We build inspection vehicles to order for harbour contractors, police search teams and fish farms. We need a small tethered underwater vehicle (ROV) that carries a camera, lamps and an electric gripper.

1. Volume: 30 a year, each for one customer. Lamp height and sonar differ from order to order, so both must be easy to change.
2. Depth: 100 m in fresh or sea water, IP68, with every vehicle tested at 15 bar.
3. Size: it travels complete, jaws shut, in a case measuring 650 x 450 x 380 mm inside.
4. Mass: 18 kg at most in air. The carrying point must take 300 N and the tether's attachment 450 N.
5. Thrust: at least 50 N ahead and 50 N up or down. It must also turn on the spot.
6. Trim: close to neutral, and adjustable between fresh and sea water without new parts being made.
7. View: full HD, aimed at least 45° up and down, with the gripper in sight. At least 5,000 lumens of light.
8. Gripper: hold 1 kg, open at least 55 mm at the tips, grip with 80 N, open or close within 3 s, and keep its hold when power fails.
9. Supply: our existing surface set and tether give 400 V DC at up to 4 A, an earth core and one data pair. The vehicle may draw 1,200 W on board. The tether's plug has five sockets and an M14 x 1 locking sleeve. Its strain grip ends in a snap hook for bar up to 8 mm.
10. Service: one person can take the electronics out on a boat's deck with hand tools, without dismantling the frame.
11. Cost: at most €9,000 to build, parts and labour.

We are a jobbing machine shop with one fitter for assembly. There is no money for moulds or dies.

---

**What the numbers ask for**

Four demands set the design. The 15 bar test is 1.5 MPa on everything dry. Power on board is 1,200 W, or 50 A at 24 V. The tether's 450 N is about three times the vehicle's weight. Thirty a year without moulds means sheet, bar and printed parts.

**A frame that weighs nothing in water**

A closed shell would need moulds. Aluminium plates would cost 0.63 kgf of extra foam per kilogram. I use 20 mm HDPE, which just floats: two side plates 390 x 335 mm, joined by two decks. All four are routed from sheet. The side plates are also the skids, with their screw heads sunk, and the upper deck's round ends are the bumpers. M4 screws pull into steel cross dowels, because threads cut in HDPE would creep.

The tether pulls on a stainless anchor on the upper deck. Taken as a strip 116 mm wide over 360 mm, the deck sees 450 x 360 / 4 = 40,500 N mm, or about 6 MPa beside the bolt holes. Under the anchor's two washers the pressure is 225 / 220 = 1.0 MPa. A pull from the side acts at the shackle's bow, up to 34 + 40 = 74 mm above the deck. A plain anchor 16 mm wide, on 12 mm washers of 79 mm² each, would tip over its 8 mm half-width and make 450 x 74 / (2 x 8 x 79) = 26 MPa, at which HDPE yields. So the anchor has a foot 50 mm wide, which fits between the floats, and 18 mm washers of 220 mm² each; this brings it to 450 x 74 / (2 x 25 x 220) = 3.0 MPa. The foot is 6 mm thick and 34 mm long. Its edge bears 450 x 74 / 25 = 1,332 N at 17 mm from the upright, which bends it at 1,332 x 17 / (34 x 6² / 6) = 111 MPa, about half its steel's yield. The snap hook clips into a 6 mm shackle. The handle's washers see 150 / 55 = 2.7 MPa at 300 N. The deck's 53 mm strip at its bow screw bends at 150 x 360 / 4 / (47.5 x 20² / 6) = 4.3 MPa.

**Four thrusters, because 50 A feeds no more**

Six thrusters would add sideways drive. Each draws 10.5 A at peak and everything else 5 A, so six need 68 A and four need 47 A. I take two along the vehicle and two upright. A single upright thruster on the centre line would blow onto the pressure housing. Two at 131 mm either side blow past it, and the fore-and-aft pair at the same width turns the vehicle on the spot.

Each thruster should give 3 kgf (29 N), so a pair gives 59 N. The propeller sweeps 3,280 mm² between its 40 mm hub and 76 mm tips. Ideal power is 29.4^1.5 / √(4 x 1025 x 0.00328) = 43 W. The motor gives 0.4 N m at 3,100 rpm, or 130 W, so an efficiency of one third is enough.

The price rules out complete thrusters. I buy coated motor kits that run flooded, so no shaft seal is needed. Ducts, hubs, cones and propellers are sintered PA12. The shaft turns in PPS bushes, which hardly swell in water. Each lead is spliced to the stator inside one pour of polyurethane. Each pair has propellers of opposite hand, so their torques cancel.

**One round housing**

A flat-walled box 102 mm wide and 6 mm thick would see 1.5 x 102² / (2 x 6²) = 217 MPa. A 114 mm aluminium tube with the same wall sees 1.5 x 57 / 6 = 14 MPa. It sees about 24 MPa where the screw seals' grooves leave 3.55 mm. Both ends push in on two O-rings each. Water pressure holds them shut, so three M3 lock screws an end suffice.

The rear cap carries twelve M10 ports: eight leads, tether, sonar, depth sensor and vent. Its 18 mm floor sees about 1.24 x 1.5 x 52² / 18² = 16 MPa, and about 30 MPa between the ports. The dome, seals and wet connectors are bought. The connectors' specification still lacks a 15 bar rating, which must be added.

**Getting 77 W out**

The converter is 94 % efficient and loses 77 W at full load. Through the 86 x 4 mm tray to the rear cap, 89 mm away, that would take 77 x 0.089 / (167 x 0.000344) = 119 K. So the converter sits on an aluminium saddle, which two sealed screws draw onto the tube's bare bore. I estimate a 12 K rise, to be tested. The tray carries the thruster controllers' 16 W and the modem's 3 W. The saddle also earths the tube.

**Seeing the jaws**

The camera tilts about the dome's centre, so the view does not shift in the dome. That centre stands 4 mm ahead of the clamping ring, which leaves the view clear. The jaw tips lie 111 mm lower and 157 mm ahead, 35° down. A servo drives the cradle through 24 and 36 teeth. Its 0.18 N m becomes 0.27 N m, against under 0.01 N m for an 18 g camera.

Each lamp is a milled aluminium body with two 1,650 lm emitters. Its 5 mm acrylic window sees about 0.6 x 1.5 x 21² / 5² = 16 MPa at test. A row of nine holes in each side plate lets the lamp sit at several heights.

**A grip that holds without power**

A spring or a solenoid would have to hold 80 N at a 67 mm lever. A screw does it with a small motor and locks itself. A Tr 8 x 2 spindle pulls a 10 mm rod, whose two pins swing the jaws at 10 mm levers.

- Needed: 80 x 67 / 10 = 536 N a pin, 1,070 N at the rod, and about 0.93 N m at the spindle with thread friction of 0.15.
- Given: the gear motor is cut off at 1.2 N m, which makes about 1,350 N at the rod and 100 N at the tips. Its continuous rating is 0.35 N m, so it may pull this hard only briefly.
- Hold: the thread locks while friction stays above about 0.09.
- Speed: four turns at 115 rpm take 2.1 s.

A double-row bearing takes the thrust both ways. Jaws, head and crosshead are milled from 6061.

**Floating level**

Two foam floats of 2.3 litres each sit on top and the ballast hangs low. The foam grade must be bought for 15 bar. I estimate 15.9 litres displaced, and a centre of buoyancy 43 mm above the centre of mass. Sea water lifts 15.9 x 0.025 = 0.4 kg more. Stock 19 g discs on four long bolts take that up: each weighs 16 g under water, so about 25 are needed, and 32 fit.

**Leads, assembly and service**

Most outside leads are tied under the decks, and all eight plug into the rear cap. The tether's slack tail snaps into a keyhole at the stern, clear of the propellers.

The fitter builds and tests thrusters, lamps, pod and gripper as separate units. Then the housing is closed, the decks are loaded, the side plates go on, and the leads are plugged in and tied last. For service he unplugs the leads and undoes two screws under the tube and three at its rear. Two M4 screws then jack the cap off, and the electronics slide out with it. The tube stays in its saddles.

**Check against the brief**

1. Order changes: met for the lamps, which move along their row of holes, and missed for the sonar. It has its own port, but the model has no bracket for it. Where it sees past the frame, how it is held and what balances it have to be worked out with the first sonar chosen.
2. 100 m, IP68, 15 bar: to be tested on every vehicle. The stresses above leave room: at most 30 MPa in aluminium that yields at about 275 MPa, and 16 MPa in acrylic that breaks at about 70 MPa.
3. Case: met, at 581 x 400 x 340 mm with jaws shut.
4. Mass: met. The budget is 15 kg; my tally with leads and pressure foam is nearer 15.8 kg. The 300 N and the tether's 450 N, upward or from the side, are met by the deck figures; the pull from the side is also to be tested before release.
5. Thrust: not shown yet. 59 N ahead and up rests on an assumed efficiency of one third. Downward the propellers run in reverse and give less. Both are to be tested in a tank; below 50 N the propeller must change. Turning is met.
6. Trim: adjustment is met; the final trim is to be tested.
7. View: met, full HD and ±50° with the jaws in sight. The emitters give 6,600 lm; light through the windows is to be tested.
8. Gripper: about 68 mm open and 2.1 s are met. The 100 N grip, the hold on 1 kg and the hold without power are to be tested.
9. Supply: met for current, open for power. Peaks are 47 A x 24 V = 1,128 W, and full load draws 3.2 A from the tether. With the converter's loss the peaks take 1,128 / 0.94 = 1,200 W at the inlet, and the thrusters are eased only at 48 A, or 1,226 W. Unless the buyer counts his 1,200 W behind the converter, that setting must drop to 46 A. Plug and hook fit.
10. Service: met, with eight leads, five screws and two jacking screws.
11. Cost: not costed. Routed HDPE, printed thruster parts around bought motor kits, and no moulds serve it. Parts and labour must be priced against the €9,000 before release.

**What the buyer has yet to accept**

- There is no sideways drive.
- With 1 kg in the hollow of the jaws the bow drops by up to 9.81 x 303 / (155 x 43), about 24°. Nothing but the camera's tilt makes up for it. If that is too steep, a weight that shifts aft must be added.
- The jaws stand about 100 mm ahead of the bumper and meet a wall first. A guard for them isn't in the model.
- The gripper's clamps clear the ground by only 4 mm.
- On its tether the vehicle hangs bow down, as the anchor sits 74 mm aft.

design.py (build123d, millimetres) builds the pieces and their assembly, and ends with product, the parts list, where each made piece names the folder of its shop programs. Its other words: bodies: what moves as one, the first standing still; joins: how the copies of a body hold; joints: a tree, each at 0 in the pose drawn; stops: copies that meet at the end of a range; loops: pins that close a linkage; couples: gears, screws, belts and cables; cables: drawn only; order: each copy with the way it comes from, and how far; show: about six seconds of the product at work; slack: loose by nature, but captive; along: threaded on before the wire is fixed; yearly: how many are made in a year; spec: the ratings, loads, sizes and flows of such a product; drives: what moves each axis; tools: tool points with their payload; balances: it walks, flies, swims or balances. Part 1 of 4:

FILE: design.py
"""Tethered micro ROV: four ducted thrusters, a tilting camera, two lamps and an electric gripper. Bow at -y, port at +x."""

import functools
import math

from build123d import *


PITCH = {2: 0.4, 2.5: 0.45, 3: 0.5, 4: 0.7, 5: 0.8, 6: 1, 8: 1.25, 10: 1.5}  # ISO metric coarse
CLEAR = {2: 2.4, 2.5: 2.9, 3: 3.4, 4: 4.5, 5: 5.5, 6: 6.6}
SIDES = (1, -1)  # port, starboard

# Frame
WIDTH, LENGTH, HEIGHT, PLATE = 400, 390, 335, 20
INNER, END = WIDTH / 2 - PLATE, LENGTH / 2
LOWER_Z, UPPER_Z = 50, 263  # undersides of the decks
LOWER_TOP, UPPER_TOP = LOWER_Z + PLATE, UPPER_Z + PLATE
EDGE_R, INSIDE_R = 3, 5  # inside corners of the plates are round
WINDOW_FRONT, WINDOW_REAR, REAR_LEG, LOBE_HALF, LOBE_Z = -148, 105, 166, 28, 229
HAND_SLOT, HAND_Y, HAND_Z = (124, 30), 117, 302
SKID_SLOT, SKID_Y, SKID_Z = (160, 37), 100, 30
UPPER_SCREW_Y, LOWER_SCREW_Y = (-175, -73, 73, 175), (-133, -108, -83, 83, 108, 133)
SCREW_SLOT, SCREW_RECESS, SCREW_SINK = (28, 13), 10, 5
DOWEL_D, DOWEL_L, DOWEL_X, DOWEL_HOLE_L, DOWEL_SEAT = 8, 10, INNER - 12, 23, 7.9  # the seat grips the dowel, which so stays as it is turned
RELIEF, RELIEF_Z, RELIEF_DEEP, RELIEF_PITCH, RELIEF_HOLE = (15, 34), 167, 4, 15, (3.4, 6)  # seat for a fitting inside each front leg
FOOT_SINK, HEAVE_SLOT, SURGE_SLOT, SURGE_SLOT_Z = 6, (48, 30), (140, 30), 167
LAMP_SLOT, LAMP_HOLE_PITCH, LAMP_HOLES = (174, 10), 20, 9
BUMPER_R, BUMPER_IN_R, BUMPER_Y = 108, 90, 125
STERN_BUMPER_Y = 139  # shaped like the bow's
BAY_HALF, BAY_Y, NECK_HALF, NECK_Y = 62, 166, 16, 103
NOTCH_R, LEAD_NOTCH = 50, (44, 12)
BEAM_IN, BEAM_OUT, SPINE_HALF, SPINE_SLOT = 72, 146, 56, (64, 144)
CHIN_R, CHIN_IN_R, CHIN_Y, CHIN_BAY_HALF, CHIN_BAY_Y = 110, 92, -83, 72, -117
BUMPER_HOLE = (73, -180)
TIE_SPAN, TIE_HOLE, TIE_W, TIE_T, TIE_ROOM = 22, 4, 2.5, 1, 5.5
TIES = [(50, -41), (44, CHIN_BAY_Y + TIE_SPAN / 2), (122, BEAM_IN + TIE_SPAN / 2 - 0.5)]
UPPER_TIES = (-20, 140)  # between the floats, for the leads of pod and heave thrusters
TAIL_X, TAIL_D, TAIL_THROAT, TAIL_DEEP, TAIL_MOUTH = -24, 8, 7.4, 9, 2  # the tether's slack tail snaps into a keyhole at the stern, which keeps it from the thrusters
BALLAST_D, BALLAST_T, BALLAST_AT = 32, 3, [(60, -84), (120, 112)]
BALLAST_BOLT = 60  # the bolts stay in; for sea water, up to 32 more discs go on their ends under the deck
BALLAST_PLATE, BALLAST_NECK = (111, 34, 8), 22  # on the after bolts, under the deck, to balance dome and gripper
BALLAST_SINK, BALLAST_PLAY = 3, 0.3  # its neck is let into the deck, which keeps it from turning either way
BALLAST_OFFSET = (INNER - 1 - BALLAST_PLATE[0] / 2 - BALLAST_AT[1][0], END - BALLAST_PLATE[1] / 2 - BALLAST_AT[1][1])

# Floats, handle, tether anchor
FLOAT_IN, FLOAT_GAP, FLOAT_R, FLOAT_NOTCH_R, FLOAT_STERN_R = 30, 0.5, 22, 52, 65
FLOAT_BOW_X, FLOAT_BOW_ANGLE, FLOAT_BOW_R, FLOAT_CHEEK_R = 79, 30, 38, 100
FLOAT_H, FLOAT_EDGE_R = HEIGHT - UPPER_TOP, 4
FLOAT_STUDS, FLOAT_INSERT = [(140, -140), (140, 140), (62, -75), (62, 75)], (10, 15)
HANDLE_Y, HANDLE_L, HANDLE_H, HANDLE_W, HANDLE_BAR, HANDLE_FOOT, HANDLE_LEAN, HANDLE_R = -21, 154, 57, 16, 12, 19, 28, 4
HANDLE_SCREW, HANDLE_THREAD, ANCHOR_THREAD = 65, (5, 11), (6, 12)  # threads are given as size and depth
ANCHOR_Y, ANCHOR, ANCHOR_FOOT, ANCHOR_R, ANCHOR_BOLT_Z, ANCHOR_SCREW = 74, (32, 46, 16), (34, 50, 6), 8, 34, 10  # the wide foot keeps a pull from the side from tipping it
SHACKLE_BAR, SHACKLE_JAW, SHACKLE_REACH, SHACKLE_EYE = 6, 17, 40, 13  # the snap hook of the tether's grip clips into its bow

# Thrusters: z along the axis, the duct's mouth at 0, the foot at +x
THRUSTER_X, HEAVE_Z, SURGE_Y, SURGE_Z = 131, 285, 114, 126
DUCT_R, DUCT_BORE_R, DUCT_L, FOOT_R = 48, 39, 46, INNER - THRUSTER_X
FOOT, FOOT_Z, FOOT_HOLES = (24, 28), -DUCT_L / 2, (14, 18)
HUB_R, HUB_FRONT, HUB_REAR, HUB_WALL, HUB_WEB = 20, 8, -6, 2.5, 4
CONE_TIP, CONE_SCREW_R, CONE_SEAT = 44, 13.5, 14
STRUT_T, STRUT_PAD, STRUT_R, STRUT_Z, STRUT_ANGLE, TAPPING_PILOT = 3, 8, 43.5, -5.5, 45, 2.3
TAIL_FRONT, TAIL_TIP, GUARD_R, VANE_T, LEAD_D = -37, -66, 30, 2, 5
CONDUIT_D, CONDUIT_IN, CONDUIT_OUT = 8, (HUB_R - HUB_WALL, -1.7), (DUCT_R - 1, -5.5)  # the lead is potted in it; r and z of its ends
CONE_BOSS, CONE_PILOT_L = (6.4, 11), 9  # blind, so that no screw opens the hub's cup to the water
JACKET_IN, CORE_D, GLUE_LINE = 4, 1.5, 0.02  # how far the lead's jacket runs on into the cup, which is potted to its brim
SPLICE_R, SPLICE_Z, SPLICE_ANGLES, PHASE_D = 10, -1.2, (140, 180, 220), 1.8  # the stator's three insulated tails meet the lead's cores deep in the potting
SHAFT_D, SHAFT_L, BUSH_SEAT, STEM_D, STEM_END = 5, 45, 7, 9.8, -23  # the motor and its bearings
STATOR_BORE, KNURL_L, STEM_SHOULDER = 10, 5, 1.5
STATOR_D, STATOR_FRONT, STATOR_L, RING_D, RING_BORE, RING_FRONT, RING_REAR = 27.6, -9, 13, 34, 31.6, -8, -27
ROTOR_BACK, ROTOR_PLATE, ROTOR_SCREW_R, FLUSH_D = -31, 6, 9, 4
PROP_R, PROP_PITCH, PROP_BLADES, PROP_FRONT, PROP_WALL, BLADE_FRONT, BLADE_L = 38, 72, 3, -7, 2.5, -12, 18

# Pressure housing: z forward
HULL_Z, HULL_FRONT, HULL_D, FLANGE_D, FLANGE_T, DOME_RING_T = 139, -153, 114, 135, 10, 9
HULL_L, HULL_BORE, SEAL_BORE, SPIGOT_L = 280, 102, 104, 28
HULL_REAR = HULL_FRONT + HULL_L
HULL_CORD, HULL_GROOVE, HULL_GROOVES = 2.5, (3.2, 2), (12.5, 18)  # width, depth; middles behind the shoulder
CONTACT_Z, CONTACT_COIL, CONTACT_GROOVE = 25, 2.3, (2.6, 1.9)  # on the dry side of the seals a welded garter ring earths flange and cap to the tube
CONTACT_BORE, SEAL_BORE_L, CONTACT_RAMP = 102.5, 21.2, 2  # it runs in a smaller bore of its own, and so passes the seals' bore without touching it
MOUTH_D, MOUTH_L, MOUTH_RAMP = 105.2, 8.5, 1.7  # wider than the seals, which so pass the lock screws' holes uncut
LOCK_Z, LOCK_ANGLES, LOCK_THREAD = 6, (90, 195, 330), (3, 6.5)  # unevenly spaced, so that each end fits one way only
KEEL_Y, KEEL_THREAD, KEEL_L, KEEL_PLAIN, KEEL_FLANGE, KEEL_HEXAGON = (24, 58), 6, 16, 2.5, (22, 3), (10, 4)  # flanged screws that draw the heat saddle onto the bore
KEEL_SEAT, KEEL_SEALS, KEEL_CORD, KEEL_GROOVE, KEEL_STRETCH = (23, 1.3), (9, 15), 1.5, (2.1, 1.15), 0.2  # two O-rings under each flange, stretched into grooves of the seat
DOME_PCD, DOME_SCREWS, DOME_CLOCK, DOME_THREAD = 126, 10, 9, 3
DOME_R, DOME_WALL, DOME_Y, DOME_RIM = 42, 4, -176, (100, 5)
DOME_SEAL_D, FLANGE_BORE, YOKE_SEAT, YOKE_SEAT_L = 87.5, 76, 94, 16
CAP_T, CAP_WALL, CAP_POCKET, PORT_D, PORT_L = 8, 18, 92, 10, 10
CAP_D, JACK_R, JACK_THREAD = 124, 55, 4  # a lip to grip, with two jacking threads over the tube's end
ANODE, ANODE_X, ANODE_THREAD = (6.5, 21, 10), 44, (6, 11)  # two zinc buttons on bare seats of the rear cap protect the whole bonded housing
INLET_D, INLET_H, INLET_THREAD, INLET_SHROUD, INLET_SLEEVE = 14, 25, 10, (11, 13), 18  # M14 x 1 for the locking sleeve of the tether's plug
INLET_EARTH, INLET_PIN, INLET_KEY = (1.5, 10), (1.2, 8, 3.5), (2, 0.8, 12)  # the pins' diameters, lengths and radius
SOCKET_D, SOCKET_H, SOCKET_THREAD, PLUG_D, PLUG_H, CONTACT = 12, 18, 9, 16, 38, (1.5, 6, 2.8)  # M12 x 1; a contact's diameter, length and radius
PORTS = [(x, z) for s in SIDES for x, z in ((32, 18 * s), (11, 18 * s), (-11, 18 * s), (-32, 18 * s), (11, 38 * s), (-11, 38 * s))]  # M10 x 1.5
SADDLE_Y, SADDLE_T, SADDLE_WALL, SADDLE_FOOT, SADDLE_BOLT = (0, 100), 16, 5, (112, 10), 47
SADDLE_LUG, SADDLE_SLIT, SADDLE_PINCH = (28, 76), 5, 69

# Electronics on the tray, heights from the hull's axis
TRAY_W, TRAY_T, TRAY_TOP, TRAY_FRONT, TRAY_FLANGE, TRAY_FLANGE_T = 86, 4, -3, -127, 12, 6
TRAY_REAR = HULL_REAR + CAP_T - CAP_WALL
TRAY_SCREWS, TRAY_THREAD = [(x, 4) for x in (-30, 0, 30)], (4, 9)
TRAY_WINDOW, WINDOW_Y, TRAY_WAY, WAY_X, WAY_Y = (58, 36), 17, (30, 22), 35, 98  # for the power board's plugs, and the leads from below
GROMMET, GROMMET_LIP = (6, 10, 12), 1.5  # bore, groove and rim, for the lamps' pigtails
EARTH_STUD, BOND_STUD, BOND_SCREW, LUG_ARM, LUG_L, LUG_T = (0, -28), (22, -31), (14, -43), 6.5, 7, 0.8
BRICK, BRICK_Y, BRICK_HOLES, BRICK_BOSS, HANGER_L = (61, 117, 13), 28, (50.8, 106.7), 3, 14  # full-brick converter
INSULATOR, INSULATOR_Y = (72, 52, 0.5), 61  # under the tray, over all that carries 400 V
BRICK_PINS, PIN_PLAY = {"in": (1, [15]), "out": (1.5, [7, 12.5, 18]), "bus": (1, [1.5])}, 0.3  # diameter, and x on either side
HEAT_SADDLE, HEAT_LEAD_IN = (62, 120), (1, 3)
MODEM, MODEM_Y, MODEM_HOLES = (56, 56, 15), -78, (46, 46)
ESC, ESC_Y, ESC_X = (17, 40, 7), 64, (31.5, 10.5, -10.5, -31.5)
BOARD, BOARD_Y, BOARD_HOLES, BOARD_LIFT, PCB_T = (80, 108), -56, (70, 98), 8, 1.6
YOKE_SCREW = (24, -120)
SOCKETS = {"power": (0, 46), "port lamp": (22, 46), "starboard lamp": (-22, 46), "esc 1": (27, 35), "esc 2": (12, 35), "esc 3": (-12, 35), "esc 4": (-27, 35),
           "gripper": (30, 24), "sonar": (-28, 24), "pod": (30, 13), "depth": (-30, 13), "modem": (-29, -28), "servo": (12, -47), "camera": (-8, -47), "bus": (30, 2)}
OUTLETS = {"tether": (0, 51), "control": (0, -21.5), "bus": (20, -21.5), **{f"esc {k + 1}": (22.5 - 15 * k, -4) for k in range(4)}}  # on the power board
INLET_PEG = (3, 2.2)  # the peg of the tether's header: its diameter, and how far aft it stands

# Camera tilt, about the dome's centre
MODULE, SECTOR_TEETH, PINION_TEETH, BACKLASH, GEAR_X, GEAR_W, TILT = 1, 36, 24, 0.2, 19.7, 4, 50
SERVO_Y = MODULE * (SECTOR_TEETH + PINION_TEETH) / 2
SERVO_CASE, SERVO_EARS, SERVO_HOLES, SERVO_AXIS, SERVO_UP, SERVO_DOWN, SERVO_SPLINE, SERVO_TOP = (22.8, 12.2), 32.3, 27.8, 6.1, 6.8, 15.9, 4.8, 13.8
SPLINE_DEEP, SERVO_WALL = 2.5, 8
SERVO_X = GEAR_X + SPLINE_DEEP - SERVO_TOP
YOKE_Y, YOKE_T, ARM_X, ARM_T, ARM_H, PIVOT_D, PIVOT_L, TILT_BUSH_D = 44, 4, 28, 4, 16, 3, 16, 4.5
CAMERA, CAMERA_Y, CAMERA_HOLES, LENS_D, LENS_Y, CRADLE_BACK, CRADLE_T = 30, 3, 24, 14, -15, 7, 2.5

# Lamps: z forward, the body's face at 0
LAMP_Y, LAMP_Z, LAMP, LAMP_R, LAMP_L = -182, 129, (44, 62), 10, 57
LAMP_SCREWS, LAMP_CAP_SCREWS = ([(s * 17.5, z) for s in SIDES for z in (-15, 0, 15)] + [(x, s * 26.5) for s in SIDES for x in (-step, step)] for step in (8, 4))
RIM_SCREW, RIM_THREAD = (9, 19), (2, 4.5)  # two screws in each side of the cap's rim blank its spare fixing threads
LAMP_ROOM, LAMP_ROOM_R, LED_DEEP, DRIVER_DEEP, LED_WIRE, LED_WIRE_D = (21, 40), 5.5, 7, 38, (5.5, 0), 7
LAMP_SEAL, LAMP_SEAL_R, LAMP_CORD, LAMP_GROOVE = (26, 45), 8, 1.5, (2.1, 1.15)
PANE_T, LAMP_CAP_T, LAMP_CAP_LIP, LAMP_EDGE_R, LAMP_THREAD, LED_THREAD = 5, 8, 1.5, 1, (3, 7), (2, 5.5)
LED_BOARD, LED_PITCH, LED_SCREW, LED_PADS, PAD_T, DRIVER = (20, 39), 16, 16.3, 3.6, 0.3, (12, 20, 31)
BRACKET_W, BRACKET_T, BRACKET_REACH, BRACKET_Y, BRACKET_SCREW = 19, 2, 18, -170, 10

# Sensor pod under the bow: z forward, the body's face at 0
POD_Y, POD_Z, POD_D, POD_FLANGE, POD_COVER_T, POD_PCD, POD_SCREWS = -188, 237, 38, (46, 10), 5, 38, 8
POD_L, POD_BORE, POD_WALL, POD_SPIGOT, HEADING_UNIT = 62, 28, 12, 8, (20, 12, 22)
POD_BOLT, POD_BAR, POD_TONGUE, BAND_Y, BAND_W, BAND_T = (25, -154), (64, 16, 8), (12, 23, 6), -172, 9, 0.6

# Gripper: z forward from the jaw pivots
GRIP_Y, GRIP_Z, GRIP_D, NECK_D, HEAD_D = -270, 28, 40, 34, 42
HEAD_FACE, HEAD_T, NECK_FLARE, NECK_END, COLLAR_END = -13, 7, 15, -70, -82
NOSE_FACE = HEAD_FACE - HEAD_T
PIVOT_X, PIN_X, JAW_T, JAW_PLAY, LUG_HALF, LUG_R, CROSSHEAD_HALF, BRIDGE_T, BRIDGE_HALF = 20, 10, 12, 0.15, 9.5, 5.5, 14, 7, 7.5
JAW_TIP, JAW_BELLY, JAW_HOLLOW, JAW_HEEL, FINGER_Y, FINGER_T = (-11, 63), (20, 37), (4.3, 33), 18, 47, 4
FINGER_BLEND, CROSSHEAD_NOTCH = 6, (10, 7.5)
HEAD_PCD, HEAD_ANGLES = 33, (50, 90, 130, 230, 270, 310)
STROKE, ROD_D, ROD_FLATS, TANG = 8, 10, 7, 2
TUBE_END, TUBE_BORE, GRIP_SEAL, GRIP_THREAD, GRIP_SPIGOT, GRIP_CAP_T = -235, 30, 35, 34, 16, 6
END_MOUTH, END_RAMP, END_GROOVE, END_LOCK_Z, END_LOCK_ANGLES, END_THREAD = (36.2, 6.5), 1.7, -12, 4, (30, 150, 270), (3, 7)  # the cap is pushed in, so that no wire is twisted
NUT_D, NUT_L, NUT_FRONT, NUT_SOCKET, SPINDLE_D, SPINDLE_PITCH, SPINDLE_TIP, SPINDLE_NUT = 20, 31, -48, (8.5, 11), 8, 2, -60, (13, 4)  # Tr 8 x 2
ROD_STUB, NUT_PIN, MOUNT_PIN, MOUNT_PIN_R, JAW_PIN, PIVOT_POST = 10, (3, 16), (2, 10), 13.7, (4, 20), (4, 20)
BEARING, BEARING_FRONT, MOUNT_D, MOTOR_FACE = (8, 22, 11), -85, 32, -120  # 30/8, which takes the screw's thrust both ways
MOTOR_D, MOTOR_L, MOTOR_SHAFT, MOTOR_PCD, MOTOR_BOSS, HUB_D, SET_SCREW_Z = 28, (33, 38), (6, 16, 5.5), 22, 16, 14, -110
GRIP_BOARD_D, GRIP_BOARD_SCREW, GRIP_BOARD_LIFT, MOTOR_TABS, MOTOR_PLUG = 28, 10.5, 4, 18, (0, -9.7)
GRIP_PLATE, GRIP_PLATE_Y, GRIP_PLATE_R, GRIP_PLATE_SCREWS = (62, 110, 4), -131, 5, [(24.5, -180), (24.5, -106)]  # it bridges the chin's bay
GRIP_PLATE_PLAY, PLATE_INSERT, PLATE_INSERT_SEAT = 0.15, (8, 10), 7.4  # let into the deck, so that knocks bear on the pocket's walls
CLAMP_Y, CLAMP_SCREW_X = (-139, -85), 20
CLAMP_W, CLAMP_THREAD, CLAMP_PINCH, CLAMP_SLIT, CLAMP_WALL = 16, (4, 9.5), 29, 2, 4

UP = (Align.CENTER, Align.CENTER, Align.MIN)
DOWN = (Align.CENTER, Align.CENTER, Align.MAX)


def outline(*corners):
    """A face through corners (x, y) or (x, y, radius)."""
    with BuildSketch() as sketch:
        Polygon(*[c[:2] for c in corners], align=None)
        for x, y, radius in (c for c in corners if len(c) > 2):
            fillet(sketch.vertices().sort_by_distance((x, y, 0))[0], radius)
    return sketch.sketch


def section(*corners):
    """Half the section of a round piece, corners (r, z) or (r, z, radius)."""
    return Plane.XZ * outline(*corners)


def hexagon(flats):
    return outline(*[polar(flats / math.sqrt(3), 60 * k) for k in range(6)])


def bore(d, depth):
    Cylinder(d / 2, depth, align=DOWN, mode=Mode.SUBTRACT)


def tapped(d, depth):
    """A blind thread; its drill goes two pitches further."""
    bore(d, depth)
    bore(d - PITCH[d], depth + 2 * PITCH[d])


def countersunk(d, depth):
    """The seat of an ISO 10642 screw."""
    bore(CLEAR[d], depth)
    Cone(0.01, 1.12 * d, 1.12 * d - 0.01, align=DOWN, mode=Mode.SUBTRACT)


def facing(origin, way, x_dir=None):
    """A place whose z points that way."""
    return Location(Plane(origin, x_dir=x_dir or ((0, 1, 0) if abs(way[0]) > 0.99 else (1, 0, 0)), z_dir=way))


def polar(radius, angle):
    return radius * math.cos(math.radians(angle)), radius * math.sin(math.radians(angle))


def radial(radius, angle, z):
    """A place on a cylinder about z that points outward."""
    return facing((*polar(radius, angle), z), (*polar(1, angle), 0), (0, 0, 1))


def grid(size, centre=(0, 0)):
    return [(centre[0] + a * size[0] / 2, centre[1] + b * size[1] / 2) for a in SIDES for b in SIDES]


def both(*points):
    return [(s * x, y) for s in SIDES for x, y in points]


def groove(r, z, width, depth):
    """Corners of an O-ring groove in an outside diameter, toward -z."""
    return [(r, z + width / 2), (r - depth, z + width / 2), (r - depth, z - width / 2), (r, z - width / 2)]


def gear_face(teeth):
    """An involute wheel of 20 degrees with a tooth on +x."""
    pitch = MODULE * teeth / 2
    base, root, tip = pitch * math.cos(math.radians(20)), pitch - 1.25 * MODULE, pitch + MODULE
    involute = lambda r: math.tan(a := math.acos(min(base / r, 1))) - a
    half = lambda r: math.degrees((math.pi * MODULE / 2 - BACKLASH / 2) / (2 * pitch) + involute(pitch) - involute(r))
    radii = [root + (tip - root) * k / 4 for k in range(5)]
    with BuildSketch() as wheel:
        with BuildLine():
            for angle in (360 * k / teeth for k in range(teeth)):
                Spline(*[polar(r, angle - half(r)) for r in radii])
                ThreePointArc(polar(tip, angle - half(tip)), polar(tip, angle), polar(tip, angle + half(tip)))
                Spline(*[polar(r, angle + half(r)) for r in radii[::-1]])
                ThreePointArc(polar(root, angle + half(root)), polar(root, angle + 180 / teeth), polar(root, angle + 360 / teeth - half(root)))
        make_face()
    return wheel.sketch


# ---------------------------------------------------------------- Frame

FRAME_SCREWS = [(y, UPPER_Z + PLATE / 2) for y in UPPER_SCREW_Y] + [(y, LOWER_Z + PLATE / 2) for y in LOWER_SCREW_Y]
HEAVE_FOOT, SURGE_FOOT = (0, HEAVE_Z + FOOT_Z), (SURGE_Y - FOOT_Z, SURGE_Z)
FOOT_SCREWS = grid(FOOT_HOLES, HEAVE_FOOT) + grid(FOOT_HOLES[::-1], SURGE_FOOT)
LAMP_ROW = [(BRACKET_Y, LAMP_Z + (k - 2) * LAMP_HOLE_PITCH) for k in range(LAMP_HOLES)]  # the lamp can be set at several heights
LAMP_BOLTS = [(BRACKET_Y, LAMP_Z + s * LAMP_HOLE_PITCH) for s in SIDES]
RELIEF_HOLES = [(RELIEF[0] / 2 - END, RELIEF_Z + s * RELIEF_PITCH / 2) for s in SIDES]


def side_plate_face():
    with BuildSketch() as face:
        add(outline((-END, 0, 10), (END, 0, 10), (END, LOWER_TOP, 5), (REAR_LEG, LOWER_TOP, 12), (REAR_LEG, UPPER_Z, 15), (END, UPPER_Z, 5), (END, HEIGHT, 25), (-END, HEIGHT, 25)))
        add(outline((WINDOW_FRONT, LOWER_TOP, 12), (WINDOW_REAR, LOWER_TOP, 12), (WINDOW_REAR, UPPER_Z, 15), (LOBE_HALF, UPPER_Z, 12), (LOBE_HALF, LOBE_Z, 10),
                    (-LOBE_HALF, LOBE_Z, 10), (-LOBE_HALF, UPPER_Z, 12), (WINDOW_FRONT, UPPER_Z, 15)), mode=Mode.SUBTRACT)
    return face.sketch


def side_plate_slots():
    with BuildSketch() as slots:
        with Locations(*both((HAND_Y, HAND_Z))):
            SlotOverall(*HAND_SLOT)
        with Locations(*both((SKID_Y, SKID_Z))):
            RectangleRounded(*SKID_SLOT, 8)
    return slots.sketch


def side_plate_recesses():
    """Outlines and depths of the recesses for screw heads in the outer face."""
    with BuildSketch() as heads:
        with Locations(*FRAME_SCREWS[:len(UPPER_SCREW_Y)]):
            SlotOverall(*SCREW_SLOT)
        with Locations(*FRAME_SCREWS[len(UPPER_SCREW_Y):]):
            Circle(SCREW_RECESS / 2)
        with Locations(LAMP_ROW[LAMP_HOLES // 2]):
            SlotOverall(*LAMP_SLOT, rotation=90)
    with BuildSketch() as feet:
        with Locations(HEAVE_FOOT):
            SlotOverall(*HEAVE_SLOT, rotation=90)
        with Locations((SURGE_FOOT[0], SURGE_SLOT_Z)):
            SlotOverall(*SURGE_SLOT, rotation=90)
    return [(heads.sketch, SCREW_SINK), (feet.sketch, FOOT_SINK)]


def side_plate_relief():
    """Open to the front edge."""
    with BuildSketch() as relief:
        with Locations((-END, RELIEF_Z)):
            RectangleRounded(2 * RELIEF[0], RELIEF[1], 3)
    return relief.sketch


@functools.cache
def make_port_plate():
    with BuildPart() as plate:
        extrude(side_plate_face(), PLATE)
        extrude(side_plate_slots(), PLATE, mode=Mode.SUBTRACT)
        fillet(plate.edges().filter_by(Plane.XY), EDGE_R)
        for recess, depth in side_plate_recesses():
            extrude(Pos(0, 0, PLATE - depth) * recess, depth, mode=Mode.SUBTRACT)
        extrude(side_plate_relief(), RELIEF_DEEP, mode=Mode.SUBTRACT)
        with Locations(*[facing((y, z, RELIEF_DEEP), (0, 0, -1)) for y, z in RELIEF_HOLES]):
            bore(*RELIEF_HOLE)
        with Locations(*FRAME_SCREWS, *LAMP_ROW):
            Hole(CLEAR[4] / 2)
        with Locations(*FOOT_SCREWS):
            Hole(CLEAR[3] / 2)
    return plate.part


def make_starboard_plate():
    return mirror(make_port_plate(), Plane.XY)


def cross_dowel_holes(stations, side):
    """Blind seats of the cross dowels in a deck's top (1) or underside (-1), and the screws' holes from both edges: place, diameter and depth."""
    return [hole for s in SIDES for y in stations for hole in (
        (facing((s * DOWEL_X, y, PLATE * (side > 0)), (0, 0, side)), DOWEL_SEAT, (PLATE + DOWEL_L) / 2), (facing((s * INNER, y, PLATE / 2), (s, 0, 0)), CLEAR[4], DOWEL_HOLE_L))]


def free_edges(deck):
    """A deck's upper edges, but for those that butt on the side plates."""
    return [e for e in deck.edges().group_by(Axis.Z)[-1] if abs(e.center().X) < INNER - 0.01]


def bumper_bay(centre):
    with BuildSketch() as bay:
        with Locations((0, -centre)):
            Circle(BUMPER_IN_R)
        with Locations((0, -BAY_Y - END / 2)):
            Rectangle(2 * BAY_HALF, END, mode=Mode.INTERSECT)
        fillet(bay.vertices().group_by(Axis.Y)[-1], 14)
        fillet([v for v in bay.vertices() if abs(v.X) > BAY_HALF - 0.01 and v.Y < -BAY_Y - 20], 8)
    return bay.sketch


def tail_keyhole():
    """Opens into the stern's bay, with a lead-in."""
    edge, half = BAY_Y, TAIL_THROAT / 2
    with BuildSketch() as keyhole:
        with Locations((TAIL_X, edge - TAIL_DEEP)):
            Circle(TAIL_D / 2)
        side = [(half, -TAIL_DEEP), (half, -2 * TAIL_MOUTH), (half + TAIL_MOUTH, 0), (half + TAIL_MOUTH, TAIL_D)]
        add(outline(*[(TAIL_X + x, edge + y) for x, y in side], *[(TAIL_X - x, edge + y) for x, y in side[::-1]]))
    return keyhole.sketch


def upper_deck_face():
    with BuildSketch() as face:
        Rectangle(2 * INNER, LENGTH)
        with Locations((0, -BUMPER_Y), (0, STERN_BUMPER_Y)):
            Circle(BUMPER_R)
        fillet([v for v in face.vertices() if abs(abs(v.Y) - END) < 0.01 and abs(v.X) < BUMPER_R], INSIDE_R)
        add([bumper_bay(BUMPER_Y), Rot(0, 0, 180) * bumper_bay(STERN_BUMPER_Y)], mode=Mode.SUBTRACT)
        with Locations((0, -NECK_Y - 40)):
            SlotOverall(80, 2 * NECK_HALF, rotation=90, mode=Mode.SUBTRACT)
        fillet([v for v in face.vertices() if abs(v.Y + BAY_Y) < 0.01 and abs(v.X) < NECK_HALF + 0.01], INSIDE_R)
        with Locations(*both((THRUSTER_X + NOTCH_R, 0))):
            SlotOverall(4 * NOTCH_R, 2 * NOTCH_R, mode=Mode.SUBTRACT)
        with Locations(*both((THRUSTER_X - NOTCH_R, 0))):
            SlotOverall(*LEAD_NOTCH, mode=Mode.SUBTRACT)  # way for the thruster's lead
        fillet([v for v in face.vertices() if abs(v.Y) < LEAD_NOTCH[1] and abs(v.X) > THRUSTER_X - NOTCH_R], INSIDE_R)
    return face.sketch


TIE_STEP = (TIE_SPAN + TIE_HOLE) / 2 - 0.6
UPPER_DOWELS, LOWER_DOWELS = cross_dowel_holes(UPPER_SCREW_Y, -1), cross_dowel_holes(LOWER_SCREW_Y, 1)  # the floats cover the upper deck's top
UPPER_HOLES = {TIE_HOLE: both(*[(TIE_STEP, y) for y in UPPER_TIES]), CLEAR[4]: both(POD_BOLT, BUMPER_HOLE), CLEAR[5]: both(*FLOAT_STUDS) + [(0, HANDLE_Y + s * HANDLE_SCREW) for s in SIDES],
               CLEAR[6]: [(0, ANCHOR_Y + s * ANCHOR_SCREW) for s in SIDES]}


def make_upper_deck():
    with BuildPart() as deck:
        extrude(upper_deck_face(), PLATE)
        fillet(free_edges(deck), EDGE_R)
        extrude(tail_keyhole(), PLATE, mode=Mode.SUBTRACT)
        for d, places in UPPER_HOLES.items():
            with Locations(*places):
                Hole(d / 2)
        for place, d, depth in UPPER_DOWELS:
            with Locations(place):
                bore(d, depth)
    return deck.part


def lower_deck_face():
    with BuildSketch() as bay:
        with Locations((0, CHIN_Y)):
            Circle(CHIN_IN_R)
        with Locations((0, CHIN_BAY_Y - END / 2)):
            Rectangle(2 * CHIN_BAY_HALF, END, mode=Mode.INTERSECT)
        fillet(bay.vertices().group_by(Axis.Y)[-1], 14)
        fillet([v for v in bay.vertices() if abs(v.X) > CHIN_BAY_HALF - 0.01 and v.Y < CHIN_BAY_Y - 20], 10)
    with BuildSketch() as face:
        Rectangle(2 * INNER, 2 * BEAM_OUT)
        with Locations((0, CHIN_Y)):
            Circle(CHIN_R)
        fillet([v for v in face.vertices() if abs(v.Y + BEAM_OUT) < 0.01 and abs(v.X) < CHIN_R], INSIDE_R)
        add(bay.sketch, mode=Mode.SUBTRACT)
        with Locations(*both((SPINE_HALF + 2 * BEAM_IN, 0))):
            SlotOverall(4 * BEAM_IN, 2 * BEAM_IN, mode=Mode.SUBTRACT)
        RectangleRounded(*SPINE_SLOT, 20, mode=Mode.SUBTRACT)
    return face.sketch


def gripper_plate_face(grow=0):
    with BuildSketch() as face:
        with Locations((0, GRIP_PLATE_Y)):
            RectangleRounded(GRIP_PLATE[0] + 2 * grow, GRIP_PLATE[1] + 2 * grow, GRIP_PLATE_R + grow)
    return face.sketch


def ballast_seats_face():
    x, y = BALLAST_AT[1]
    with BuildSketch() as face:
        with Locations(*both((x, (y + BEAM_OUT) / 2))):
            SlotCenterToCenter(BEAM_OUT - y, BALLAST_NECK + 2 * BALLAST_PLAY, rotation=90)
    return face.sketch


SADDLE_BOLTS = both(*[(SADDLE_BOLT, y) for y in SADDLE_Y])
TIE_HOLES = both(*[(x, y + TIE_STEP) for x, y in TIES], (TIES[0][0], TIES[0][1] - TIE_STEP))  # the other ties go round an edge
LOWER_HOLES = {TIE_HOLE: TIE_HOLES, CLEAR[5]: both(*GRIP_PLATE_SCREWS, *BALLAST_AT) + SADDLE_BOLTS}


def make_lower_deck():
    with BuildPart() as deck:
        extrude(lower_deck_face(), PLATE)
        fillet(free_edges(deck), EDGE_R)
        for d, places in LOWER_HOLES.items():
            with Locations(*places):
                Hole(d / 2)
        for place, d, depth in LOWER_DOWELS:
            with Locations(place):
                bore(d, depth)
        extrude(gripper_plate_face(GRIP_PLATE_PLAY), GRIP_PLATE[2], mode=Mode.SUBTRACT)
        extrude(ballast_seats_face(), BALLAST_SINK, mode=Mode.SUBTRACT)
        with Locations(*[facing((x, y, GRIP_PLATE[2]), (0, 0, -1)) for x, y in both(*GRIP_PLATE_SCREWS)]):
            bore(PLATE_INSERT_SEAT, PLATE_INSERT[1] + 1)
    return deck.part


def float_face(outer):
    """The port float from above, out to x = outer."""
    cheek = -END + (FLOAT_BOW_X - FLOAT_IN) / math.tan(math.radians(FLOAT_BOW_ANGLE))
    with BuildSketch() as face:
        add(outline((FLOAT_BOW_X, -END, FLOAT_BOW_R), (outer, -END), (outer, END), (FLOAT_IN, END, FLOAT_STERN_R), (FLOAT_IN, cheek, FLOAT_CHEEK_R)))
        with Locations((THRUSTER_X + 2 * FLOAT_NOTCH_R, 0)):
            SlotOverall(6 * FLOAT_NOTCH_R, 2 * FLOAT_NOTCH_R, mode=Mode.SUBTRACT)
    return face.sketch


@functools.cache
def make_port_float():
    with BuildPart() as block:
        extrude(float_face(INNER - FLOAT_GAP), FLOAT_H)
        fillet([e for e in block.edges().group_by(Axis.Z)[-1] if e.center().X < INNER - 1], FLOAT_R)
        fillet([e for e in block.edges() if e.bounding_box().min.X > INNER - 1 and e.center().Z > 1], FLOAT_EDGE_R)
        with Locations(*[facing((x, y, 0), (0, 0, -1)) for x, y in FLOAT_STUDS]):
            bore(FLOAT_INSERT[0] + 0.2, FLOAT_INSERT[1])
    return block.part


def make_starboard_float():
    return mirror(make_port_float(), Plane.YZ)


HANDLE_HOLES = [facing((s * HANDLE_SCREW, 0, HANDLE_W / 2), (0, -1, 0)) for s in SIDES]
ANCHOR_HOLES = [facing((s * ANCHOR_SCREW, 0, ANCHOR[2] / 2), (0, -1, 0)) for s in SIDES]


def handle_face():
    lean, half = math.tan(math.radians(HANDLE_LEAN)), HANDLE_L / 2
    top, under = half - HANDLE_H * lean, half - HANDLE_FOOT - (HANDLE_H - HANDLE_BAR) * lean * 0.8
    return outline((half - HANDLE_FOOT, 0), (half, 0), (top, HANDLE_H, 28), (-top, HANDLE_H, 28), (-half, 0), (HANDLE_FOOT - half, 0),
                   (-under, HANDLE_H - HANDLE_BAR, 16), (under, HANDLE_H - HANDLE_BAR, 16))


def make_handle():
    with BuildPart() as handle:
        extrude(handle_face(), HANDLE_W)
        fillet([e for e in handle.edges().filter_by(Plane.XY) if e.center().Y > 0.01], HANDLE_R)
        with Locations(*HANDLE_HOLES):
            tapped(*HANDLE_THREAD)
    return handle.part


def anchor_face():
    long, high, _ = ANCHOR
    return outline((-long / 2, 0), (long / 2, 0), (long / 2, high, ANCHOR_R), (-long / 2, high, ANCHOR_R))


def make_tether_anchor():
    with BuildPart() as anchor:
        extrude(anchor_face(), ANCHOR[2])
        fillet([e for e in anchor.edges().filter_by(Plane.XY) if e.center().Y > 0.01], EDGE_R)
        with BuildSketch(Plane.XZ):
            with Locations((0, ANCHOR[2] / 2)):
                RectangleRounded(*ANCHOR_FOOT[:2], EDGE_R)
        extrude(amount=-ANCHOR_FOOT[2])
        with Locations((0, ANCHOR_BOLT_Z)):
            Hole(CLEAR[6] / 2)
        with Locations(*ANCHOR_HOLES):
            tapped(*ANCHOR_THREAD)
    return anchor.part


def make_shackle():
    """Its bolt lies along x, and its bow toward +y."""
    half = (SHACKLE_JAW + SHACKLE_BAR + 1) / 2
    with BuildPart() as shackle:
        with BuildLine() as bow:
            Line((half, 0), (half, SHACKLE_REACH - half))
            CenterArc((0, SHACKLE_REACH - half), half, 0, 180)
            Line((-half, SHACKLE_REACH - half), (-half, 0))
        with BuildSketch(Plane.XZ):
            with Locations((half, 0)):
                Circle(SHACKLE_BAR / 2)
        sweep(path=bow.line)
        with Locations(*both((half, 0))):
            Cylinder(SHACKLE_EYE / 2, SHACKLE_BAR + 1, rotation=(0, 90, 0))
        Cylinder(CLEAR[6] / 2, 4 * half, rotation=(0, 90, 0), mode=Mode.SUBTRACT)
    return shackle.part


def make_ballast_disc():
    with BuildPart() as disc:
        Cylinder(BALLAST_D / 2, BALLAST_T, align=UP)
        Hole(CLEAR[5] / 2)
    return disc.part


def ballast_plate_face():
    with BuildSketch() as face:
        with Locations(BALLAST_OFFSET):
            RectangleRounded(*BALLAST_PLATE[:2], 4)
        SlotCenterPoint((0, BALLAST_OFFSET[1] / 2), (0, 0), BALLAST_NECK)
        fillet([v for v in face.vertices() if abs(v.X) < BALLAST_NECK and 1 < v.Y < BALLAST_OFFSET[1]], INSIDE_R)
    return face.sketch


def make_ballast_plate():
    with BuildPart() as plate:
        extrude(ballast_plate_face(), BALLAST_PLATE[2] / 2, both=True)
        Hole(CLEAR[5] / 2)
    return plate.part


# ---------------------------------------------------------------- Thruster

STRUTS = [STRUT_ANGLE + 90 * k for k in range(4)]
CONE_SCREWS = [(0, s * CONE_SCREW_R) for s in SIDES]
ROTOR_SCREWS, FLUSH_HOLES = both((ROTOR_SCREW_R, 0)), [(0, s * ROTOR_SCREW_R) for s in SIDES]
CONDUIT_WAY = Vector(CONDUIT_IN[0] - CONDUIT_OUT[0], 0, CONDUIT_OUT[1] - CONDUIT_IN[1])
CONDUIT = facing((-CONDUIT_OUT[0], 0, CONDUIT_OUT[1]), tuple(CONDUIT_WAY.normalized()))
JACKET_L = CONDUIT_WAY.length + JACKET_IN
CUP = [(HUB_R - HUB_WALL, HUB_REAR), (HUB_R - HUB_WALL, HUB_FRONT - HUB_WEB, 1), (STEM_D / 2 + STEM_SHOULDER, HUB_FRONT - HUB_WEB, 1), (STEM_D / 2 + STEM_SHOULDER, HUB_REAR)]
SPLICES = [(*polar(SPLICE_R, a), SPLICE_Z) for a in SPLICE_ANGLES]
JACKET_END = (CONDUIT * Pos(0, 0, -JACKET_L)).position.X
CORE_WAYS = [[(JACKET_END, s, SPLICE_Z), (splice[0], s, SPLICE_Z), splice] if s else [(JACKET_END, 0, SPLICE_Z + CORE_D), splice] for s, splice in zip((1, 0, -1), SPLICES)]
FOOT_INSERTS = [facing((FOOT_R, y, z), (1, 0, 0)) for y, z in grid(FOOT_HOLES, (0, FOOT_Z))]


def ogive(r, base, tip, nose):
    """Half the section of a cone with a curved flank and a round tip."""
    with BuildSketch() as half:
        with BuildLine():
            ThreePointArc((r, base), (0.76 * r, base + 0.55 * (tip - base)), (0, tip))
            Polyline((0, tip), (0, base), (r, base))
        make_face()
        mirror(about=Plane.YZ)
        fillet(half.vertices().sort_by_distance((0, tip, 0))[0], nose)
        Rectangle(2 * r, 400, align=(Align.MIN, Align.CENTER), mode=Mode.INTERSECT)
    return Plane.XZ * half.sketch


def make_duct():
    with BuildPart() as duct:
        revolve(section((DUCT_R, 0, 2.5), (DUCT_R, -26, 40), (DUCT_R - 4, -DUCT_L, 1), (DUCT_BORE_R + 1.5, -DUCT_L, 1), (DUCT_BORE_R, -34, 40), (DUCT_BORE_R, -8, 12), (DUCT_R - 5, 0, 2.5)), Axis.Z)
        with BuildSketch(Plane.YZ.offset(FOOT_R)):
            with Locations((0, FOOT_Z)):
                RectangleRounded(*FOOT, 5)
        extrude(amount=-7)
        revolve(section((GUARD_R - 1, TAIL_FRONT, 0.8), (GUARD_R + 1, TAIL_FRONT, 0.8), (GUARD_R + 1, -DUCT_L, 0.8), (GUARD_R - 1, -DUCT_L, 0.8)), Axis.Z)
        with Locations((0, 0, TAIL_FRONT - 0.5)):
            for turn in (0, 90):
                Box(2 * DUCT_BORE_R + 5, VANE_T, DUCT_L + TAIL_FRONT - 1.5, rotation=(0, 0, turn), align=DOWN)
        revolve(ogive(HUB_R, TAIL_FRONT, TAIL_TIP, 5), Axis.Z)
        revolve(ogive(HUB_R - HUB_WALL, TAIL_FRONT, TAIL_TIP + 3.5, 4), Axis.Z, mode=Mode.SUBTRACT)
        Cylinder(2, -2 * TAIL_TIP, mode=Mode.SUBTRACT)  # drain
        with Locations(*[radial(STRUT_R + 0.1, a, STRUT_Z + STRUT_PAD / 2) for a in STRUTS]):
            Box(2 * STRUT_PAD, STRUT_PAD + 0.3, 8, align=DOWN, mode=Mode.SUBTRACT)  # seats of the struts, open to the mouth
        with Locations(*[radial(DUCT_R + 1, a, STRUT_Z) for a in STRUTS]):
            bore(6, 3)
            bore(3.2, 8)
        with BuildSketch(Plane.YZ.offset(-DUCT_R - 1)):
            SlotCenterToCenter(-2 * CONDUIT_OUT[1], CONDUIT_D + 0.4, rotation=90)
        extrude(amount=DUCT_R - DUCT_BORE_R + 2, mode=Mode.SUBTRACT)  # seat of the lead's conduit, open to the mouth
        with Locations(*FOOT_INSERTS):
            bore(4.1, 5)
            bore(3.4, 7.5)
    return duct.part


def make_thruster_base():
    with BuildPart() as base:
        extrude(section((HUB_R - 1, HUB_FRONT - 2), (HUB_R - 1, HUB_REAR + 1), (STRUT_R - 7, STRUT_Z - 3.5), (STRUT_R - 7, STRUT_Z + 3.5)), STRUT_T / 2, both=True)
        with Locations((STRUT_R - 4.5, 0, STRUT_Z)):
            Box(9, STRUT_PAD, STRUT_PAD)
        strut = base.part
    with BuildPart() as base:
        revolve(section((BUSH_SEAT / 2, HUB_FRONT), (HUB_R, HUB_FRONT), (HUB_R, HUB_REAR), *CUP[:-1],
                        (STEM_D / 2 + STEM_SHOULDER, STATOR_FRONT), (STEM_D / 2, STATOR_FRONT), (STEM_D / 2, STEM_END), (BUSH_SEAT / 2, STEM_END)), Axis.Z)
        with PolarLocations(0, len(STRUTS), STRUT_ANGLE):
            add(strut)
        with Locations(*[(x, y, HUB_FRONT) for x, y in CONE_SCREWS]):
            Cylinder(CONE_BOSS[0] / 2, CONE_BOSS[1], align=DOWN)
            bore(TAPPING_PILOT, CONE_PILOT_L)
        with Locations(*[radial(STRUT_R, a, STRUT_Z) for a in STRUTS]):
            bore(TAPPING_PILOT, 8)
        with Locations(CONDUIT):
            Cylinder(CONDUIT_D / 2, CONDUIT_WAY.length - 1, align=DOWN)
            bore(LEAD_D + 1, CONDUIT_WAY.length + 2)
    return base.part


def make_lead_potting():
    """One pour fills the hub's cup and the conduit: it buries the jacket's cut end, the three cores and their splices."""
    with BuildPart() as potting:
        revolve(section(*CUP), Axis.Z)
        with Locations(CONDUIT):
            Cylinder((LEAD_D + 1) / 2 - GLUE_LINE, CONDUIT_WAY.length + 2, align=DOWN)
            bore(LEAD_D, JACKET_L)
        with Locations(*[(x, y, HUB_FRONT) for x, y in CONE_SCREWS]):
            bore(*CONE_BOSS)
        with Locations(*[(x, y, z + PHASE_D / 2) for x, y, z in SPLICES]):
            bore(PHASE_D + 2 * GLUE_LINE, HUB_FRONT - HUB_REAR)
        for corners in CORE_WAYS:
            with BuildLine(mode=Mode.PRIVATE) as way:
                start = Vector(corners[0]) - 0.1 * (Vector(corners[1]) - Vector(corners[0]))
                FilletPolyline(start, *corners[1:], radius=3.5 * CORE_D) if len(corners) > 2 else Line(start, corners[1])
            with BuildSketch(Plane(way.line @ 0, z_dir=way.line % 0)):
                Circle(CORE_D / 2 + GLUE_LINE)
            sweep(path=way.line, mode=Mode.SUBTRACT)
    return potting.part


def make_nose_cone():
    with BuildPart() as cone:
        revolve(ogive(HUB_R, HUB_FRONT, CONE_TIP + 1.5, 6), Axis.Z)
        revolve(ogive(CONE_SCREW_R - 4.5, HUB_FRONT, CONE_TIP - 7, 2), Axis.Z, mode=Mode.SUBTRACT)  # room for the collar
        with Locations(*[(x, y, CONE_SEAT) for x, y in CONE_SCREWS]):
            bore(3.2, CONE_SEAT)
            Cylinder(3, CONE_TIP, align=UP, mode=Mode.SUBTRACT)
    return cone.part


@functools.cache
def make_right_propeller():
    root, back = HUB_R - 1.5, ROTOR_BACK - PROP_WALL
    cut = outline(polar(root, -9), polar(PROP_R + 1, -4.5), polar(PROP_R + 1, 4.5), polar(root, 9))
    twisted = Solid.make_loft([(Pos(0, 0, BLADE_FRONT - z) * Rot(0, 0, -360 * z / PROP_PITCH) * cut).wire() for z in range(0, BLADE_L + 1, 3)])
    with BuildPart() as blade:
        revolve(section((root - 1, BLADE_FRONT - 0.5), (PROP_R, BLADE_FRONT - 1.5, 6), (PROP_R, BLADE_FRONT - BLADE_L + 1.5, 6), (root - 1, BLADE_FRONT - BLADE_L + 0.5)), Axis.Z)
        add(twisted, mode=Mode.INTERSECT)
        extrude(outline((0, 0), polar(root - 1, 2.5), polar(45, -8.5), polar(60, -45), polar(45, -81.5), polar(root - 1, -92.5)), -DUCT_L, dir=(0, 0, 1), mode=Mode.INTERSECT)  # blunt edges
    with BuildPart() as propeller:
        revolve(section((0, ROTOR_BACK), (RING_D / 2 + 0.15, ROTOR_BACK), (RING_D / 2 + 0.15, PROP_FRONT - 0.5), (RING_D / 2 + 0.65, PROP_FRONT), (HUB_R, PROP_FRONT), (HUB_R, back, 1), (0, back)), Axis.Z)
        with PolarLocations(0, PROP_BLADES):
            add(blade.part)
        with Locations(*ROTOR_SCREWS):
            Hole(CLEAR[3] / 2)
        with Locations(*FLUSH_HOLES):
            Hole(FLUSH_D / 2)
    return propeller.part


def make_left_propeller():
    return mirror(make_right_propeller(), Plane.XZ)


def make_rotor_cap():
    r, spigot, boss, top = RING_D / 2, RING_BORE / 2 - 0.03, STEM_END - 1.2, ROTOR_BACK + ROTOR_PLATE
    with BuildPart() as cap:
        revolve(section((0, boss), (4.5, boss), (4.5, top), (spigot - 0.4, top), (spigot, top - 0.4), (spigot, RING_REAR),
                        (r, RING_REAR), (r, ROTOR_BACK + 0.4), (r - 0.4, ROTOR_BACK), (0, ROTOR_BACK)), Axis.Z)
        Hole(SHAFT_D / 2 - 0.01)  # press fit of the shaft's knurl
        with Locations(*ROTOR_SCREWS):
            Hole(3 / 2)
        with Locations(*FLUSH_HOLES):
            Hole(FLUSH_D / 2)
    return cap.part


def make_thruster_shaft():
    """Its end at z = 0 is knurled for the rotor cap."""
    with BuildPart() as shaft:
        Cylinder(SHAFT_D / 2, SHAFT_L, align=UP)
        chamfer(shaft.edges().filter_by(GeomType.CIRCLE), 0.4)
    return shaft.part


def make_stator():
    with BuildPart() as stator:
        with BuildSketch(Plane.XY.offset(STATOR_FRONT)):
            Circle(STATOR_D / 2)
            Circle(STATOR_D / 2 - 1.3, mode=Mode.SUBTRACT)
            with PolarLocations(STATOR_D / 2, 9):
                Rectangle(4, 2, mode=Mode.SUBTRACT)
            with PolarLocations(9.8, 9, 20):
                Rectangle(6.4, 2.4)
            Circle(7)
            Circle(STATOR_BORE / 2, mode=Mode.SUBTRACT)
        extrude(amount=-STATOR_L)
        with Locations((0, 0, STATOR_FRONT - STATOR_L / 2)):
            with PolarLocations(9.9, 9, 20):
                Box(4.6, 4.8, STATOR_L + 3.6)  # windings
        with Locations(*[(x, y, STATOR_FRONT) for x, y, _ in SPLICES]):
            Cylinder(PHASE_D / 2, SPLICE_Z - STATOR_FRONT, align=UP)  # insulated tails, whose roots are sealed in its coating
    return stator.part


def make_magnet_ring():
    with BuildPart() as ring:
        with Locations((0, 0, RING_FRONT)):
            Cylinder(RING_D / 2, RING_FRONT - RING_REAR, align=DOWN)
            Hole(RING_BORE / 2)
            with PolarLocations(RING_BORE / 2 - 0.6, 12):
                Box(1.8, 5.6, STATOR_L + 2, align=DOWN)
    return ring.part

def make_shaft_collar():
    with BuildPart() as collar:
        Cylinder(5.5, 5, align=UP)
        Hole(SHAFT_D / 2 + 0.01)
        with Locations(radial(5.5, 0, 2.5)):
            bore(3, 5)
    return collar.part


# ---------------------------------------------------------------- Pressure housing

DOME_BOLTS = [polar(DOME_PCD / 2, DOME_CLOCK + 360 * k / DOME_SCREWS) for k in range(DOME_SCREWS)]
SPIGOT_R, PILOT_R = SEAL_BORE / 2 - 0.05, MOUTH_D / 2 - 0.05
LOCK_HOLES = [place for a in LOCK_ANGLES for place in (radial(HULL_D / 2, a, -LOCK_Z), radial(HULL_D / 2, 180 - a, LOCK_Z - HULL_L))]
KEEL_SEATS = [radial(HULL_D / 2 - KEEL_SEAT[1], 270, HULL_FRONT - y) for y in KEEL_Y]
JACKS, ANODES = [(0, s * JACK_R) for s in SIDES], [Pos(s * ANODE_X, 0, CAP_T) for s in SIDES]
LOCK_THREADS = [radial(PILOT_R, a, -LOCK_Z) for a in LOCK_ANGLES]
TRAY_THREADS = [facing((-x, y, CAP_T - CAP_WALL), (0, 0, -1)) for x, y in [*TRAY_SCREWS, EARTH_STUD, BOND_STUD]]
SADDLE_FOOT_HOLES = [facing((s * SADDLE_BOLT, LOWER_TOP - HULL_Z, SADDLE_T / 2), (0, -1, 0)) for s in SIDES]
SADDLE_PINCH_HOLE = facing((SADDLE_LUG[0] / 2, SADDLE_PINCH, SADDLE_T / 2), (1, 0, 0))


def hull_spigot():
    """Corners from the shoulder at z = 0 to the spigot's end, with the grooves of its two seals and its contact ring."""
    pilot = [(PILOT_R, 0), (PILOT_R, 0.3 - MOUTH_L), (SPIGOT_R, 0.3 - MOUTH_L - MOUTH_RAMP)]
    seals = [c for z in HULL_GROOVES for c in groove(SPIGOT_R, -z, HULL_GROOVE[0], HULL_GROOVE[1] - 0.05)]
    nose, step = CONTACT_BORE / 2 - 0.1, 0.4 - SEAL_BORE_L
    return [*pilot, *seals, (SPIGOT_R, step), (nose, step - CONTACT_RAMP), *groove(nose, -CONTACT_Z, CONTACT_GROOVE[0], CONTACT_GROOVE[1] - 0.1), (nose, 0.7 - SPIGOT_L), (nose - 0.4, -SPIGOT_L)]


def keel_grooves():
    """The sea presses each ring on its groove's inner wall, where it already lies."""
    with BuildSketch() as rings:
        for d in KEEL_SEALS[::-1]:
            Circle((d + KEEL_STRETCH) / 2 + KEEL_GROOVE[0])
            Circle((d + KEEL_STRETCH) / 2, mode=Mode.SUBTRACT)
    return rings.sketch


def make_hull_tube():
    r, seal, contact, inner = HULL_D / 2, SEAL_BORE / 2, CONTACT_BORE / 2, HULL_BORE / 2
    mouth = [(r, -0.5), (r - 0.5, 0), (MOUTH_D / 2 + 0.5, 0), (MOUTH_D / 2, -1), (MOUTH_D / 2, -MOUTH_L), (seal, -MOUTH_L - MOUTH_RAMP), (seal, -SEAL_BORE_L),
             (contact, -SEAL_BORE_L - CONTACT_RAMP), (contact, -SPIGOT_L - 1), (inner, -SPIGOT_L - 2)]
    with BuildPart() as tube:
        revolve(section(*mouth, *[(x, -HULL_L - z) for x, z in mouth[::-1]]), Axis.Z)
        with Locations(*LOCK_HOLES):
            bore(CLEAR[3], 7)
        with Locations(*KEEL_SEATS):
            Cylinder(KEEL_SEAT[0] / 2, 2 * KEEL_SEAT[1], align=UP, mode=Mode.SUBTRACT)
            bore(CLEAR[KEEL_THREAD], 7)
        for seat in KEEL_SEATS:
            extrude(seat * keel_grooves(), -KEEL_GROOVE[1], mode=Mode.SUBTRACT)
    return tube.part


def make_keel_screw():
    """Its flange seats on z = 0, and covers both O-rings wherever the screw stands in its hole."""
    r, rim, thick, (flats, high) = KEEL_THREAD / 2, KEEL_FLANGE[0] / 2, KEEL_FLANGE[1], KEEL_HEXAGON
    with BuildPart() as screw:
        revolve(section((0, -KEEL_L), (r - 0.7, -KEEL_L), (r, 0.7 - KEEL_L), (r, 0), (rim - 0.3, 0), (rim, 0.3), (rim, thick), (0, thick)), Axis.Z)
        extrude(Pos(0, 0, thick) * hexagon(flats), high)
    return screw.part


def dome_groove():
    with BuildSketch() as ring:
        Circle((DOME_SEAL_D + HULL_GROOVE[0]) / 2)
        Circle((DOME_SEAL_D - HULL_GROOVE[0]) / 2, mode=Mode.SUBTRACT)
    return ring.sketch


def make_front_flange():
    r, step = FLANGE_D / 2, YOKE_SEAT_L - SPIGOT_L
    with BuildPart() as flange:
        revolve(section((FLANGE_BORE / 2, FLANGE_T - 0.5), (FLANGE_BORE / 2 + 0.5, FLANGE_T), (r - 0.3, FLANGE_T), (r, FLANGE_T - 0.3), (r, 1), (r - 1, 0), *hull_spigot(),
                        (YOKE_SEAT / 2 + 1, -SPIGOT_L), (YOKE_SEAT / 2, 1 - SPIGOT_L), (YOKE_SEAT / 2, step), (FLANGE_BORE / 2, step)), Axis.Z)
        extrude(Pos(0, 0, FLANGE_T) * dome_groove(), -HULL_GROOVE[1], mode=Mode.SUBTRACT)
        with Locations(*DOME_BOLTS):
            Hole(DOME_THREAD / 2)
        with Locations(*LOCK_THREADS):
            tapped(*LOCK_THREAD)
    return flange.part


def make_dome_ring():
    r, eye, seat = FLANGE_D / 2, DOME_R + 0.5, DOME_RIM[0] / 2 + 0.3
    with BuildPart() as ring:
        revolve(section((eye, DOME_RING_T - 1), (eye + 1, DOME_RING_T), (r - 1, DOME_RING_T), (r, DOME_RING_T - 1), (r, 0.3), (r - 0.3, 0),
                        (seat + 0.5, 0), (seat, 0.5), (seat, DOME_RIM[1]), (eye, DOME_RIM[1])), Axis.Z)
        with Locations(*[(x, y, DOME_RING_T) for x, y in DOME_BOLTS]):
            countersunk(DOME_THREAD, DOME_RING_T)
    return ring.part


def make_dome():
    centre = HULL_FRONT - FLANGE_T - DOME_Y
    with BuildPart() as dome:
        Cylinder(DOME_RIM[0] / 2, DOME_RIM[1], align=UP)
        for r, mode in ((DOME_R, Mode.ADD), (DOME_R - DOME_WALL, Mode.SUBTRACT)):
            with BuildSketch(Plane.XZ):
                with BuildLine():
                    CenterArc((0, centre), r, 0, 90)
                    Polyline((0, centre + r), (0, 0), (r, 0), (r, centre))
                make_face()
            revolve(axis=Axis.Z, mode=mode)
    return dome.part


def make_rear_cap():
    """The spigot points to -z, so this piece faces aft."""
    r, floor = CAP_D / 2, CAP_T - CAP_WALL
    with BuildPart() as cap:
        revolve(section((0, CAP_T), (r - 1, CAP_T), (r, CAP_T - 1), (r, 0.5), (r - 0.5, 0), *hull_spigot(),
                        (CAP_POCKET / 2 + 0.5, -SPIGOT_L), (CAP_POCKET / 2, 0.5 - SPIGOT_L), (CAP_POCKET / 2, floor), (0, floor)), Axis.Z)
        with Locations(*PORTS):
            Hole(PORT_D / 2)
        with Locations(*JACKS):
            Hole(JACK_THREAD / 2)
        with Locations(*ANODES):
            tapped(*ANODE_THREAD)
        with Locations(*TRAY_THREADS):
            tapped(*TRAY_THREAD)
        with Locations(*LOCK_THREADS):
            tapped(*LOCK_THREAD)
    return cap.part


def saddle_face():
    low = LOWER_TOP - HULL_Z
    with BuildSketch() as face:
        Circle(HULL_D / 2 + SADDLE_WALL)
        add(outline((-SADDLE_FOOT[0] / 2, low), (SADDLE_FOOT[0] / 2, low), (SADDLE_FOOT[0] / 2, low + SADDLE_FOOT[1], 3), (-SADDLE_FOOT[0] / 2, low + SADDLE_FOOT[1], 3)))
        add(outline((-SADDLE_LUG[0] / 2, 0), (SADDLE_LUG[0] / 2, 0), (SADDLE_LUG[0] / 2, SADDLE_LUG[1], 2), (-SADDLE_LUG[0] / 2, SADDLE_LUG[1], 2)))
        fillet([v for v in face.vertices() if abs(math.hypot(v.X, v.Y) - HULL_D / 2 - SADDLE_WALL) < 0.01 and abs(v.Y) > 1], 3.5)
        Circle(HULL_D / 2, mode=Mode.SUBTRACT)
        Rectangle(SADDLE_SLIT, HULL_D, align=(Align.CENTER, Align.MIN), mode=Mode.SUBTRACT)
    return face.sketch


def make_hull_saddle():
    with BuildPart() as saddle:
        extrude(saddle_face(), SADDLE_T)
        with Locations(*SADDLE_FOOT_HOLES):
            bore(CLEAR[5], SADDLE_FOOT[1])
        with Locations(SADDLE_PINCH_HOLE):
            bore(CLEAR[5], SADDLE_LUG[0])
    return saddle.part


STEM = [(PORT_D / 2 - 0.6, -PORT_L), (PORT_D / 2, 0.6 - PORT_L), (PORT_D / 2, 0)]


def make_penetrator():
    """M10 cable penetrator with its face seal and gland nut; the stem points to -z."""
    with BuildPart() as body:
        extrude(hexagon(14), 6)
        revolve(section((0, -PORT_L), *STEM, (6.5, 0), (6.5, 17), (5, 19), (0, 19)), Axis.Z)
        Hole(LEAD_D / 2 + 0.1)
    return body.part
